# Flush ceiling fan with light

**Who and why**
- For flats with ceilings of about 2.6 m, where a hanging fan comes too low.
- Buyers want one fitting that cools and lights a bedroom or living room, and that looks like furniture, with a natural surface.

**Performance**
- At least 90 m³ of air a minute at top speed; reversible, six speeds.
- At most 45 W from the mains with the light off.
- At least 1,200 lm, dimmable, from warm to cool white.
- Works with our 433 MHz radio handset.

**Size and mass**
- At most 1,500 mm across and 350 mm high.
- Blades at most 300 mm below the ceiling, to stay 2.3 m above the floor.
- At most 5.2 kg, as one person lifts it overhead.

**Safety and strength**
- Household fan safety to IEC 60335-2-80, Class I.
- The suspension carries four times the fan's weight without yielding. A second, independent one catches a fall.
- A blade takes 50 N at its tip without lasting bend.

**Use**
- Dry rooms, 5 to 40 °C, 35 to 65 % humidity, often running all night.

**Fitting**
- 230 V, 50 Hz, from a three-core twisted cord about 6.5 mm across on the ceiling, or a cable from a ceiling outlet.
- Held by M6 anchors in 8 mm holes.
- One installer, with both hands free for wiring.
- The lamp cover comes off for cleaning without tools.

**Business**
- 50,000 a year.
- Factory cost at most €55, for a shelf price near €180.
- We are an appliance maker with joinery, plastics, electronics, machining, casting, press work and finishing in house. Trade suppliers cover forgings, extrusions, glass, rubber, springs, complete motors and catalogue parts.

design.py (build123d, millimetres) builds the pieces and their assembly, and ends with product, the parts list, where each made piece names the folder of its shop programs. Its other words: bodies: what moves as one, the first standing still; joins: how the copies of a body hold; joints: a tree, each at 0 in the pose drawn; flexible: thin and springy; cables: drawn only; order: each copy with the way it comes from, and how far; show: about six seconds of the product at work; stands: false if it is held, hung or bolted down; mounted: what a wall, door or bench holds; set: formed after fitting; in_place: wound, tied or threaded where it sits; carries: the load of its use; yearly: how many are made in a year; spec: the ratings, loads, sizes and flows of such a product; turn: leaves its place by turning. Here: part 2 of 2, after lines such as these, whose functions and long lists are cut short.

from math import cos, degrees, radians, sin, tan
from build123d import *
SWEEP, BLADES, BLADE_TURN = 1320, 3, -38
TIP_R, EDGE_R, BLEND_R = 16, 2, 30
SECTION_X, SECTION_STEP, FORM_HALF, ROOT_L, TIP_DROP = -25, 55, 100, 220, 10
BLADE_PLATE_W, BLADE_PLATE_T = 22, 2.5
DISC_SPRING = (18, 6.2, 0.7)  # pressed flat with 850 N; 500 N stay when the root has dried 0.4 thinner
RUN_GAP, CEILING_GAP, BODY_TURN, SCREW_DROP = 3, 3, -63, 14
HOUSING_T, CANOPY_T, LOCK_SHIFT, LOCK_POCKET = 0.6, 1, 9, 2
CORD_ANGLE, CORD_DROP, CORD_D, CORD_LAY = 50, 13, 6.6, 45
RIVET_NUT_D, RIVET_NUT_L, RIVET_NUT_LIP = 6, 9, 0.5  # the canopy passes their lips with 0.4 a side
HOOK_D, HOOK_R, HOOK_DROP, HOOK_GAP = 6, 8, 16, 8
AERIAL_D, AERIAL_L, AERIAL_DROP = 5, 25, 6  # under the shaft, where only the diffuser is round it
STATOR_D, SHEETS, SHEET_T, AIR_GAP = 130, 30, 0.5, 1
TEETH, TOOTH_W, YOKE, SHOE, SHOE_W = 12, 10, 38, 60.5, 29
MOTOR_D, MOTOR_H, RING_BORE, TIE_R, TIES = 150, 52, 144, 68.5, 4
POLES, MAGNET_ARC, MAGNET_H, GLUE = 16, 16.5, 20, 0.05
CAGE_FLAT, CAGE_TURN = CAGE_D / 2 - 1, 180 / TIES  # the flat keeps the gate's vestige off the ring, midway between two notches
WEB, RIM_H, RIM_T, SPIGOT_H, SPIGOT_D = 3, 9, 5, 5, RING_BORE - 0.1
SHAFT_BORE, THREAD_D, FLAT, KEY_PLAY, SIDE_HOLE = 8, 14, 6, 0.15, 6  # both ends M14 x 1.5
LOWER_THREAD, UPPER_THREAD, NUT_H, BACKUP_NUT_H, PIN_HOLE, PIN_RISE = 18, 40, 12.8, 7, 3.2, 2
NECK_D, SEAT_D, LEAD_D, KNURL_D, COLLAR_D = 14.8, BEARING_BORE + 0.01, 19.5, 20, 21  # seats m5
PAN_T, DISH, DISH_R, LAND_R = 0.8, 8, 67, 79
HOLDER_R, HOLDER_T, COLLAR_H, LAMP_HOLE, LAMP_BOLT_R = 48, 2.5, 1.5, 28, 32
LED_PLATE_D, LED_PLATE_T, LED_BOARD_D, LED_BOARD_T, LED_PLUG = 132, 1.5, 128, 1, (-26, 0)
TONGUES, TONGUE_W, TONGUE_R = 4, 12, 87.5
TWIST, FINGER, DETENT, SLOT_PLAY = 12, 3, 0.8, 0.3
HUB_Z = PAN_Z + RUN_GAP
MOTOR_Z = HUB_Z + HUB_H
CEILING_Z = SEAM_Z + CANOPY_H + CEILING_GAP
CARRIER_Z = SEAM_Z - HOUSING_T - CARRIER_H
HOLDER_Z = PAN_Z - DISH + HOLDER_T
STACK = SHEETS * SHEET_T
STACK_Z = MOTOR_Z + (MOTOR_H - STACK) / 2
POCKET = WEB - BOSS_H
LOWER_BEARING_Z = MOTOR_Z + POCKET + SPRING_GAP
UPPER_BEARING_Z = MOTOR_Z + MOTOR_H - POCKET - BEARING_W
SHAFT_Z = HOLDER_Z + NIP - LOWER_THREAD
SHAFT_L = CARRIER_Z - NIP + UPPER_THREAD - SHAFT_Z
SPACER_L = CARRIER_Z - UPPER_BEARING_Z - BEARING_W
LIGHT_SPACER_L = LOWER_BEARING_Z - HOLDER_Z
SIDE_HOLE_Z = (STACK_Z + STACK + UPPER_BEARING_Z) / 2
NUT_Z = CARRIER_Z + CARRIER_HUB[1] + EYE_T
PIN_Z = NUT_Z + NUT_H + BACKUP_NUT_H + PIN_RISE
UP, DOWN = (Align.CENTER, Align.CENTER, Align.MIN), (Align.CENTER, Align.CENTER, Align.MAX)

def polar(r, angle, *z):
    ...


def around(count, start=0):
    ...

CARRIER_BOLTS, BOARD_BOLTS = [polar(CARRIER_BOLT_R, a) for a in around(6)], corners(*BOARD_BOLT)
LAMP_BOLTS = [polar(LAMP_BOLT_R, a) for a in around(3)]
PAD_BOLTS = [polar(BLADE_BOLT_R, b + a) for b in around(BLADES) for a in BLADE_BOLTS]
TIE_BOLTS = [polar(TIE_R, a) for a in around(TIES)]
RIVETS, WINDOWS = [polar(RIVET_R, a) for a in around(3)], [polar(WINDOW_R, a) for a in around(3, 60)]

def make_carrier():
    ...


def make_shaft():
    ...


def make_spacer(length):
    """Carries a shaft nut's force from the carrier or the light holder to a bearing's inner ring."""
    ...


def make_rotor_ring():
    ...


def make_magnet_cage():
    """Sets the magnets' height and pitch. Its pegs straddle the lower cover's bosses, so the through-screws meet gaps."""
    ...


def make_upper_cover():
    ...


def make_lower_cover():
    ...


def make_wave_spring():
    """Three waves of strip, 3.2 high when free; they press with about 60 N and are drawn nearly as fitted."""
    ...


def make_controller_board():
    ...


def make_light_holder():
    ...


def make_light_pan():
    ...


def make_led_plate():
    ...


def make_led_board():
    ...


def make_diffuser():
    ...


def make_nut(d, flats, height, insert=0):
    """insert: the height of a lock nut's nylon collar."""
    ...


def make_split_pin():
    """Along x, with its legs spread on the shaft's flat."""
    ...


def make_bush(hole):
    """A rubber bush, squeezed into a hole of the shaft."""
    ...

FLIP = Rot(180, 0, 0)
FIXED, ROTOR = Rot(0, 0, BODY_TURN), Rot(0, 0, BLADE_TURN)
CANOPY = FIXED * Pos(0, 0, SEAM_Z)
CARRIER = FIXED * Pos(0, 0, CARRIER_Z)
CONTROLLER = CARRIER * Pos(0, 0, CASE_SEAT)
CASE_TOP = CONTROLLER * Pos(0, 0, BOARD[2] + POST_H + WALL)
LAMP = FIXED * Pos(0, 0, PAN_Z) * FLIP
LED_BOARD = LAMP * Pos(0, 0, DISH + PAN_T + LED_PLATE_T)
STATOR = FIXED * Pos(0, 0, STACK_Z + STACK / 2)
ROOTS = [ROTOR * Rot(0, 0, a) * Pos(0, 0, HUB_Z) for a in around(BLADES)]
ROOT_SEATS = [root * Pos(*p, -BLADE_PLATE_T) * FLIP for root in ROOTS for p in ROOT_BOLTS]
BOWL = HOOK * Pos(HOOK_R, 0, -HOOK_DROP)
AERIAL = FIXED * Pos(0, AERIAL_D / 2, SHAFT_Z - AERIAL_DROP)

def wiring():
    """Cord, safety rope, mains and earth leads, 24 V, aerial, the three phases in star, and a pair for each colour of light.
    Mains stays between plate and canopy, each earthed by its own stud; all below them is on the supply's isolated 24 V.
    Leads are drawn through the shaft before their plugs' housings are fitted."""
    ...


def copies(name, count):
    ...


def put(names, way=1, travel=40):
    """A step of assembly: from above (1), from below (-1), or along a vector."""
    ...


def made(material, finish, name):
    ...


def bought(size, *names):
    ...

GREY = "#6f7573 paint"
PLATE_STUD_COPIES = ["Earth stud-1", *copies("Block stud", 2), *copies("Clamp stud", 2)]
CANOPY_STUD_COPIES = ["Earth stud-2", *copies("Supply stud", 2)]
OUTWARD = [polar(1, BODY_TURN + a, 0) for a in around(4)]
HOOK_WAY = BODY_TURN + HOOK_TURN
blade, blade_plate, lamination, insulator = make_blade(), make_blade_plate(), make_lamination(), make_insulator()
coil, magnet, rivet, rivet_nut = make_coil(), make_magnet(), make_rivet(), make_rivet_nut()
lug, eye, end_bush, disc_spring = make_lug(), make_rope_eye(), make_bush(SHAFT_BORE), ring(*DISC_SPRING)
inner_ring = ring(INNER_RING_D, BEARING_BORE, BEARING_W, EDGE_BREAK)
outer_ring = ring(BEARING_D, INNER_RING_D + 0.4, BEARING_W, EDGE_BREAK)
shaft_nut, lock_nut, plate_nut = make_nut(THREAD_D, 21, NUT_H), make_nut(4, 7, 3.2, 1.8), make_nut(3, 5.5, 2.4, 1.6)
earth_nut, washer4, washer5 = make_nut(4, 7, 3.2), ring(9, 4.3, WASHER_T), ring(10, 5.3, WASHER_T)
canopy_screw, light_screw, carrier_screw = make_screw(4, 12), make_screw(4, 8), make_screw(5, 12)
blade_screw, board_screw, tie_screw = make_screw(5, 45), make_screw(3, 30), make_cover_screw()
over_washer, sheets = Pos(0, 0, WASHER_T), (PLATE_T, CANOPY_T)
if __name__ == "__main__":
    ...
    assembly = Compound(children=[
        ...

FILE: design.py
        CONTROLLER * make_controller_board(),  # Controller board-1
        AERIAL * Cylinder(AERIAL_D / 2, AERIAL_L, align=DOWN),  # Aerial-1
        *[CASE_TOP * Pos(*p) * board_screw for p in BOARD_BOLTS],  # Board screw
        CARRIER * make_carrier(),  # Motor carrier-1
        *[CANOPY * Pos(*p, CANOPY_T) * washer5 for p in CARRIER_BOLTS],  # Carrier washer

        *[CANOPY * Pos(*p, CANOPY_T) * over_washer * carrier_screw for p in CARRIER_BOLTS],  # Carrier screw
        FIXED * Pos(0, 0, SHAFT_Z) * make_shaft(),  # Shaft-1
        Pos(0, 0, CARRIER_Z - SPACER_L) * make_spacer(SPACER_L),  # Spacer-1
        Pos(0, 0, HOLDER_Z) * make_spacer(LIGHT_SPACER_L),  # Light spacer-1
        FIXED * Pos(LEAD_D / 2, 0, SIDE_HOLE_Z) * Rot(0, 90, 0) * make_bush(SIDE_HOLE),  # Lead bush-1
        *[place * end_bush for place in (Pos(0, 0, SHAFT_Z + SHAFT_L), Pos(0, 0, SHAFT_Z) * FLIP)],  # End bush
        *[place * shaft_nut for place in (FIXED * Pos(0, 0, NUT_Z), LAMP * Pos(0, 0, DISH))],  # Shaft nut
        FIXED * Pos(0, 0, NUT_Z + NUT_H) * make_nut(THREAD_D, 21, BACKUP_NUT_H),  # Backup nut-1
        FIXED * Pos(0, 0, PIN_Z) * make_split_pin(),  # Split pin-1
        *[FIXED * Pos(0, 0, STACK_Z + k * SHEET_T) * lamination for k in range(SHEETS)],  # Lamination
        *[STATOR * Pos(*p, STACK / 2) * rivet for p in RIVETS],  # Rivet
        *[STATOR * side * Pos(0, 0, STACK / 2) * insulator for side in (Pos(), FLIP)],  # Insulator
        *[STATOR * Rot(0, 0, a) * coil for a in around(TEETH)],  # Coil
        *[Pos(0, 0, z) * inner_ring for z in (LOWER_BEARING_Z, UPPER_BEARING_Z)],  # Bearing inner ring
        *[Pos(0, 0, z) * outer_ring for z in (LOWER_BEARING_Z, UPPER_BEARING_Z)],  # Bearing outer ring
        Pos(0, 0, MOTOR_Z + POCKET) * make_wave_spring(),  # Wave spring-1
        ROTOR * Pos(0, 0, MOTOR_Z) * make_lower_cover(),  # Lower cover-1
        Pos(0, 0, MOTOR_Z + RIM_H) * make_rotor_ring(),  # Rotor ring-1
        ROTOR * Rot(0, 0, -CAGE_TURN) * Pos(0, 0, MOTOR_Z + RIM_H + SPIGOT_H) * make_magnet_cage(),  # Magnet cage-1
        *[ROTOR * Rot(0, 0, a) * Pos(0, 0, MOTOR_Z + MOTOR_H / 2) * magnet for a in around(POLES, 180 / POLES)],  # Magnet
        ROTOR * Pos(0, 0, MOTOR_Z + MOTOR_H) * FLIP * make_upper_cover(),  # Upper cover-1
        *[ROTOR * Pos(*p, MOTOR_Z + MOTOR_H) * washer4 for p in TIE_BOLTS],  # Cover washer
        *[ROTOR * Pos(*p, MOTOR_Z + MOTOR_H) * over_washer * tie_screw for p in TIE_BOLTS],  # Cover screw
        *[root * blade for root in ROOTS],  # Blade
        *[root * Pos(0, 0, -BLADE_PLATE_T) * blade_plate for root in ROOTS],  # Blade plate
        *[seat * disc_spring for seat in ROOT_SEATS],  # Spring washer
        *[seat * Pos(0, 0, DISC_SPRING[2]) * blade_screw for seat in ROOT_SEATS],  # Blade screw
        FIXED * Pos(0, 0, HOLDER_Z - HOLDER_T) * make_light_holder(),  # Light holder-1
        LAMP * make_light_pan(),  # Light pan-1
        LAMP * Pos(0, 0, DISH + PAN_T) * make_led_plate(),  # LED plate-1
        LED_BOARD * make_led_board(),  # LED board-1
        *[LED_BOARD * Pos(*p, LED_BOARD_T) * washer4 for p in LAMP_BOLTS],  # Light washer
        *[LED_BOARD * Pos(*p, LED_BOARD_T) * over_washer * light_screw for p in LAMP_BOLTS],  # Light screw
        FIXED * Rot(0, 0, 180 / TONGUES + TWIST / 2) * make_diffuser(),  # Diffuser-1
    ])

product = {
    "name": "Flush-mount ceiling fan with three wooden blades and LED light",
    "yearly": 50000,
    "pieces": {
        **made("spruce", "oak", "Blade"),
        **made("steel DC01", "zinc steel", "Blade plate"),
        **made("steel DC01", "zinc steel", "Ceiling plate"),
        **made("steel DC01", GREY, "Canopy"),
        **made("aluminium 5052-O", GREY, "Housing"),
        **made("aluminium A380", "aluminium", "Motor carrier"),
        **made("free-cutting steel 11SMnPb30", "blackened steel", "Shaft"),
        **made("mild steel S235", "zinc steel", "Spacer"),
        **made("mild steel S235", "zinc steel", "Light spacer"),
        **made("steel DC01", "steel", "Lamination"),
        **made("PBT-GF30 V0", "white plastic", "Insulator"),
        **made("mild steel S235", "zinc steel", "Rotor ring"),
        **made("PP-GF30", "black plastic", "Magnet cage"),
        **made("aluminium A380", "aluminium", "Upper cover"),
        **made("aluminium A380", "aluminium", "Lower cover"),
        **made("PC-ABS V0", "black plastic", "Controller case"),
        **made("FR4", "green plastic", "Controller board"),
        **made("steel DC01", "zinc steel", "Light holder"),
        **made("aluminium 5052-O", GREY, "Light pan"),
        **made("aluminium 5052-H32", "aluminium", "LED plate"),
        **made("FR4", "white plastic", "LED board"),
        **made("PC", "opal white plastic", "Diffuser"),
        # Only the wire is bought; the coils are wound on the stator and varnished
        "Coil": {"bought": "enamelled copper wire 0.63 mm, 140 turns", "material": "copper", "finish": "copper", "grams": 28},
        "Magnet": {"bought": "ferrite arc magnet Y30 R72 x R66 x 20", "material": "ferrite", "finish": "dark grey plastic", "grams": 11},
        "Bearing inner ring": {"bought": "BEARING 6202"},  # shielded, with C3 clearance for the press fit on the shaft
        "Bearing outer ring": {"bought": "BEARING 6202"},
        "Wave spring": {"bought": "wave spring washer 34 x 28 x 0.4, free height 3.2", "material": "spring steel",
                        "finish": "blackened steel", "grams": 1, "flexible": True},
        "Power supply": {"bought": "enclosed power supply 230 V to 24 V 60 W with fuse and thermal cut-out",
                         "material": "PC V0", "finish": "black plastic", "grams": 195},
        "Terminal block": {"bought": "terminal block 3-way 250 V 10 A", "material": "PA6 V0", "finish": "white plastic", "grams": 12},
        "Cord clamp": {"bought": "cord clamp saddle for 5.5 to 6.5 mm cord", "material": "PA6", "finish": "white plastic", "grams": 2},
        "Clamp base": {"bought": "insulating base for a cord clamp saddle", "material": "PA6", "finish": "white plastic", "grams": 1},
        "Grommet": {"bought": "open rubber grommet, U-shaped, for a 10 mm notch in 1 mm sheet", "material": "rubber", "finish": "grey rubber", "grams": 1},
        "Lead bush": {"bought": "rubber cable bush for a 6 mm hole", "material": "rubber", "finish": "black rubber", "grams": 0.2},
        "End bush": {"bought": "rubber cable bush for an 8 mm hole", "material": "rubber", "finish": "black rubber", "grams": 0.2},
        "Aerial": {"bought": "helical antenna 433 MHz 5 x 25 on a coaxial lead with U.FL plug", "material": "copper", "finish": "white plastic", "grams": 1},
        "Earth lug": {"bought": "ring terminal M4", "material": "copper", "finish": "zinc steel", "grams": 1},
        "Rope eye": {"bought": "cranked M14 eyelet, swaged on a covered steel rope 3 mm, 7 x 19", "material": "mild steel S235",
                     "finish": "zinc steel", "grams": 15},
        "Ceiling hook": {"bought": "M6 sleeve anchor with hook", "material": "mild steel S235", "finish": "zinc steel", "grams": 13},
        "Split pin": {"bought": "split pin ISO 1234 3.2 x 25", "material": "mild steel S235", "finish": "zinc steel", "grams": 1.5, "set": True},

        "Backup nut": {"bought": "thin hexagon nut M14 x 1.5, 7 high", "material": "mild steel S235", "finish": "zinc steel", "grams": 12.5,
                       "threads": [{"male": False, "d": THREAD_D, "pitch": 1.5, "from": [0, 0, 0], "to": [0, 0, BACKUP_NUT_H]}]},
        "Spring washer": {"bought": "disc spring 18 x 6.2 x 0.7, free height 1.4", "material": "spring steel",
                          "finish": "blackened steel", "grams": 1.2},
        "Rivet nut": {"bought": "blind rivet nut M4, small head, knurled, for a 6 mm hole", "material": "mild steel S235", "finish": "zinc steel", "grams": 1.5,
                      "set": True, "threads": [{"male": False, "d": 4, "pitch": 0.7, "from": [0, 0, -4], "to": [0, 0, -RIVET_NUT_L]}]},
        **bought("STUD M4x12", "Earth stud", "Supply stud"),  # all studs are self-clinching, their heads flush in the sheet
        **bought("STUD M3x22", "Block stud"),
        **bought("STUD M3x18", "Clamp stud"),
        **bought("DIN137 M4", "Earth washer", "Canopy washer", "Cover washer", "Light washer"),
        **bought("DIN137 M5", "Carrier washer"),
        **bought("ISO4032 M4", "Earth nut"),

        **bought("ISO10511 M3", "Block nut", "Clamp nut"),
        **bought("ISO10511 M4", "Supply nut"),
        **bought("ISO4032 M14x1.5", "Shaft nut"),  # with locking compound, tightened to 15 N m
        **bought("RIVET 4x15", "Rivet"),  # named by its grip as set; 20 long before
        **bought("ISO7045 M4x12", "Canopy screw"),
        **bought("ISO7045 M4x8", "Light screw"),
        **bought("ISO4762 M4x50", "Cover screw"),
        **bought("ISO7045 M5x12", "Carrier screw"),
        **bought("ISO7045 M5x45", "Blade screw"),  # with a locking patch, seated with 1 N m: 1.6 MPa on the wood
        **bought("ISO7045 M3x30", "Board screw"),
    },
    "bodies": {
        "frame": ["Ceiling plate-1"],
        "rotor": ["Lower cover-1", "Upper cover-1", "Rotor ring-1", "Magnet cage-1", "Wave spring-1", *copies("Bearing outer ring", 2),
                  *copies("Magnet", POLES), *copies("Cover washer", TIES), *copies("Cover screw", TIES), *copies("Blade", BLADES),
                  *copies("Blade plate", BLADES), *copies("Spring washer", len(PAD_BOLTS)), *copies("Blade screw", len(PAD_BOLTS))],
    },
    "joins": [
        *[[c, "Shaft-1", "press"] for c in copies("Lamination", SHEETS)],  # as one riveted stack, on the knurl
        *[[c, "Shaft-1", "press"] for c in copies("Bearing inner ring", 2)],
        *[[c, half, "tie"] for c in copies("Coil", TEETH) for half in copies("Insulator", 2)],
        *[[c, "Rotor ring-1", "glue"] for c in copies("Magnet", POLES)],
        *[[c, "Ceiling plate-1", "press"] for c in PLATE_STUD_COPIES],  # self-clinching
        *[[c, "Canopy-1", "press"] for c in CANOPY_STUD_COPIES],  # self-clinching
        *[[c, "Ceiling plate-1", "stake"] for c in copies("Rivet nut", 4)],
        *[[c, "Shaft-1", "press"] for c in ["Lead bush-1", *copies("End bush", 2)]],
        ["Rope eye-1", "Ceiling hook-1", "linked"],
        ["LED board-1", "LED plate-1", "glue"],  # heat-conducting adhesive over the whole face
        ["Diffuser-1", "LED plate-1", "snap"],  # a twist lock with a detent
    ],
    "joints": [{"name": "spin", "type": "hinge", "on": "frame", "moves": "rotor", "at": [0, 0, STACK_Z], "axis": [0, 0, -1]}],
    "cables": wiring(),
    "order": [
        {"group": "stator", "steps": [
            *[put(c, 1, 10) for c in copies("Lamination", SHEETS)], put(copies("Rivet", 3)),
            put("Insulator-1"), put("Insulator-2", -1), {"put": copies("Coil", TEETH), "in_place": "wound"}]},
        {"group": "bowl", "steps": [put("Lower cover-1"), put("Magnet cage-1"), put("Rotor ring-1"), put(copies("Magnet", POLES)),
                                    put("Wave spring-1")]},
        {"group": "light plate", "steps": [put("LED plate-1"), put("LED board-1", -1)]},
        {"group": "head", "steps": [
            put("Canopy-1"), put(CANOPY_STUD_COPIES, -1), put("Earth lug-2", 1, 60), put("Earth washer-2", 1, 60), put("Earth nut-2", 1, 60),
            put("Housing-1", -1), put("Grommet-1", polar(1, BODY_TURN + CORD_ANGLE, 0))]},
        {"group": "fan", "steps": [
            put("Shaft-1"), put("@stator", 1, 100), put("Lead bush-1", OUTWARD[0], 10), put("End bush-1"), put("End bush-2", -1),
            put(["Bearing inner ring-1", "Bearing outer ring-1"], -1, 80), put(["Bearing inner ring-2", "Bearing outer ring-2"], 1, 70),
            put("@bowl", -1, 110), put("Upper cover-1", 1, 70), put(copies("Cover washer", TIES)), put(copies("Cover screw", TIES), 1, 80),
            put("Spacer-1", 1, 60), put("Motor carrier-1", 1, 50), put("Rope eye-2", 1, 90), put("Shaft nut-1", 1, 90),
            put("Backup nut-1", 1, 90),
            put("Split pin-1", OUTWARD[2], 70),  # through a vent of the carrier
            put("Light spacer-1", -1, 70), put("Light holder-1", -1), put("Shaft nut-2", -1), put("Aerial-1", -1),
            put("@head", 1, 160), put(copies("Carrier washer", 6), 1, 60), put(copies("Carrier screw", 6), 1, 70),
            put("Controller board-1", 1, 100), put("Controller case-1", 1, 100), put(copies("Board screw", 4), 1, 110),
            put("Power supply-1", 1, 60), put(copies("Supply nut", 2), 1, 60)]},
        put("Ceiling plate-1"), put(PLATE_STUD_COPIES), *[put(c, way) for c, way in zip(copies("Rivet nut", 4), OUTWARD)],
        put(["Earth lug-1", "Terminal block-1", "Clamp base-1"], -1), put(["Earth washer-1", "Cord clamp-1"], -1),
        put(["Earth nut-1", *copies("Block nut", 2), *copies("Clamp nut", 2)], -1), put("Ceiling hook-1", -1),
        # The rope's eye is slipped over the hook, and the fan hangs there while it is wired
        {"put": ["Rope eye-1"], "turn": {"at": list(BOWL.position), "axis": polar(1, HOOK_WAY - 90, 0), "angle": 90},
         "path": [[0, 0, HOOK_DROP - HOOK_GAP + 2], polar(2 * HOOK_R, HOOK_WAY, 0), [0, 0, -40]]},
        # Screws 1 and 3 stand loose in the plate first: the fan is lifted, twisted and let down onto them
        put("@fan", -1), *[put(f"Canopy {part}-{k + 1}", OUTWARD[k]) for k in (0, 2, 1, 3) for part in ("washer", "screw")],
        *[put(c, polar(1, BLADE_TURN + a, 0), 90) for c, a in zip(copies("Blade", BLADES), around(BLADES))],
        put(copies("Blade plate", BLADES), -1),
        put(copies("Spring washer", len(PAD_BOLTS)), -1), put(copies("Blade screw", len(PAD_BOLTS)), -1, 70),
        put("Light pan-1", -1, 60), put("@light plate", -1, 60), put(copies("Light washer", 3), -1), put(copies("Light screw", 3), -1),
        {**put("Diffuser-1", -1), "turn": {"at": [0, 0, 0], "axis": [0, 0, -1], "angle": TWIST}},
    ],
    "show": [{"light": True, "seconds": 1}, {"move": {"spin": 1080}, "seconds": 5, "steady": True}],
    "carries": [{"on": ["Lower cover-1"], "newtons": 260}],  # at least four times the fan's weight
    "stands": False,
    "mounted": ["Ceiling plate-1", "Ceiling hook-1"],  # the plate by two M6 anchors, with the blades 2.3 m or more above the floor
    # The blades move about 110 m3 of air a minute in the open; none of it takes a passage inside
    "spec": {"volts": 230, "watts": 58, "size": [None, None, CEILING_Z],
             "grams": 5200,
             "loads": [{"on": "Blade-1", "newtons": 50, "way": [0, 0, -1], "at": polar(SWEEP / 2 - TIP_R, BLADE_TURN, HUB_Z + TIP_DROP)}]},
}
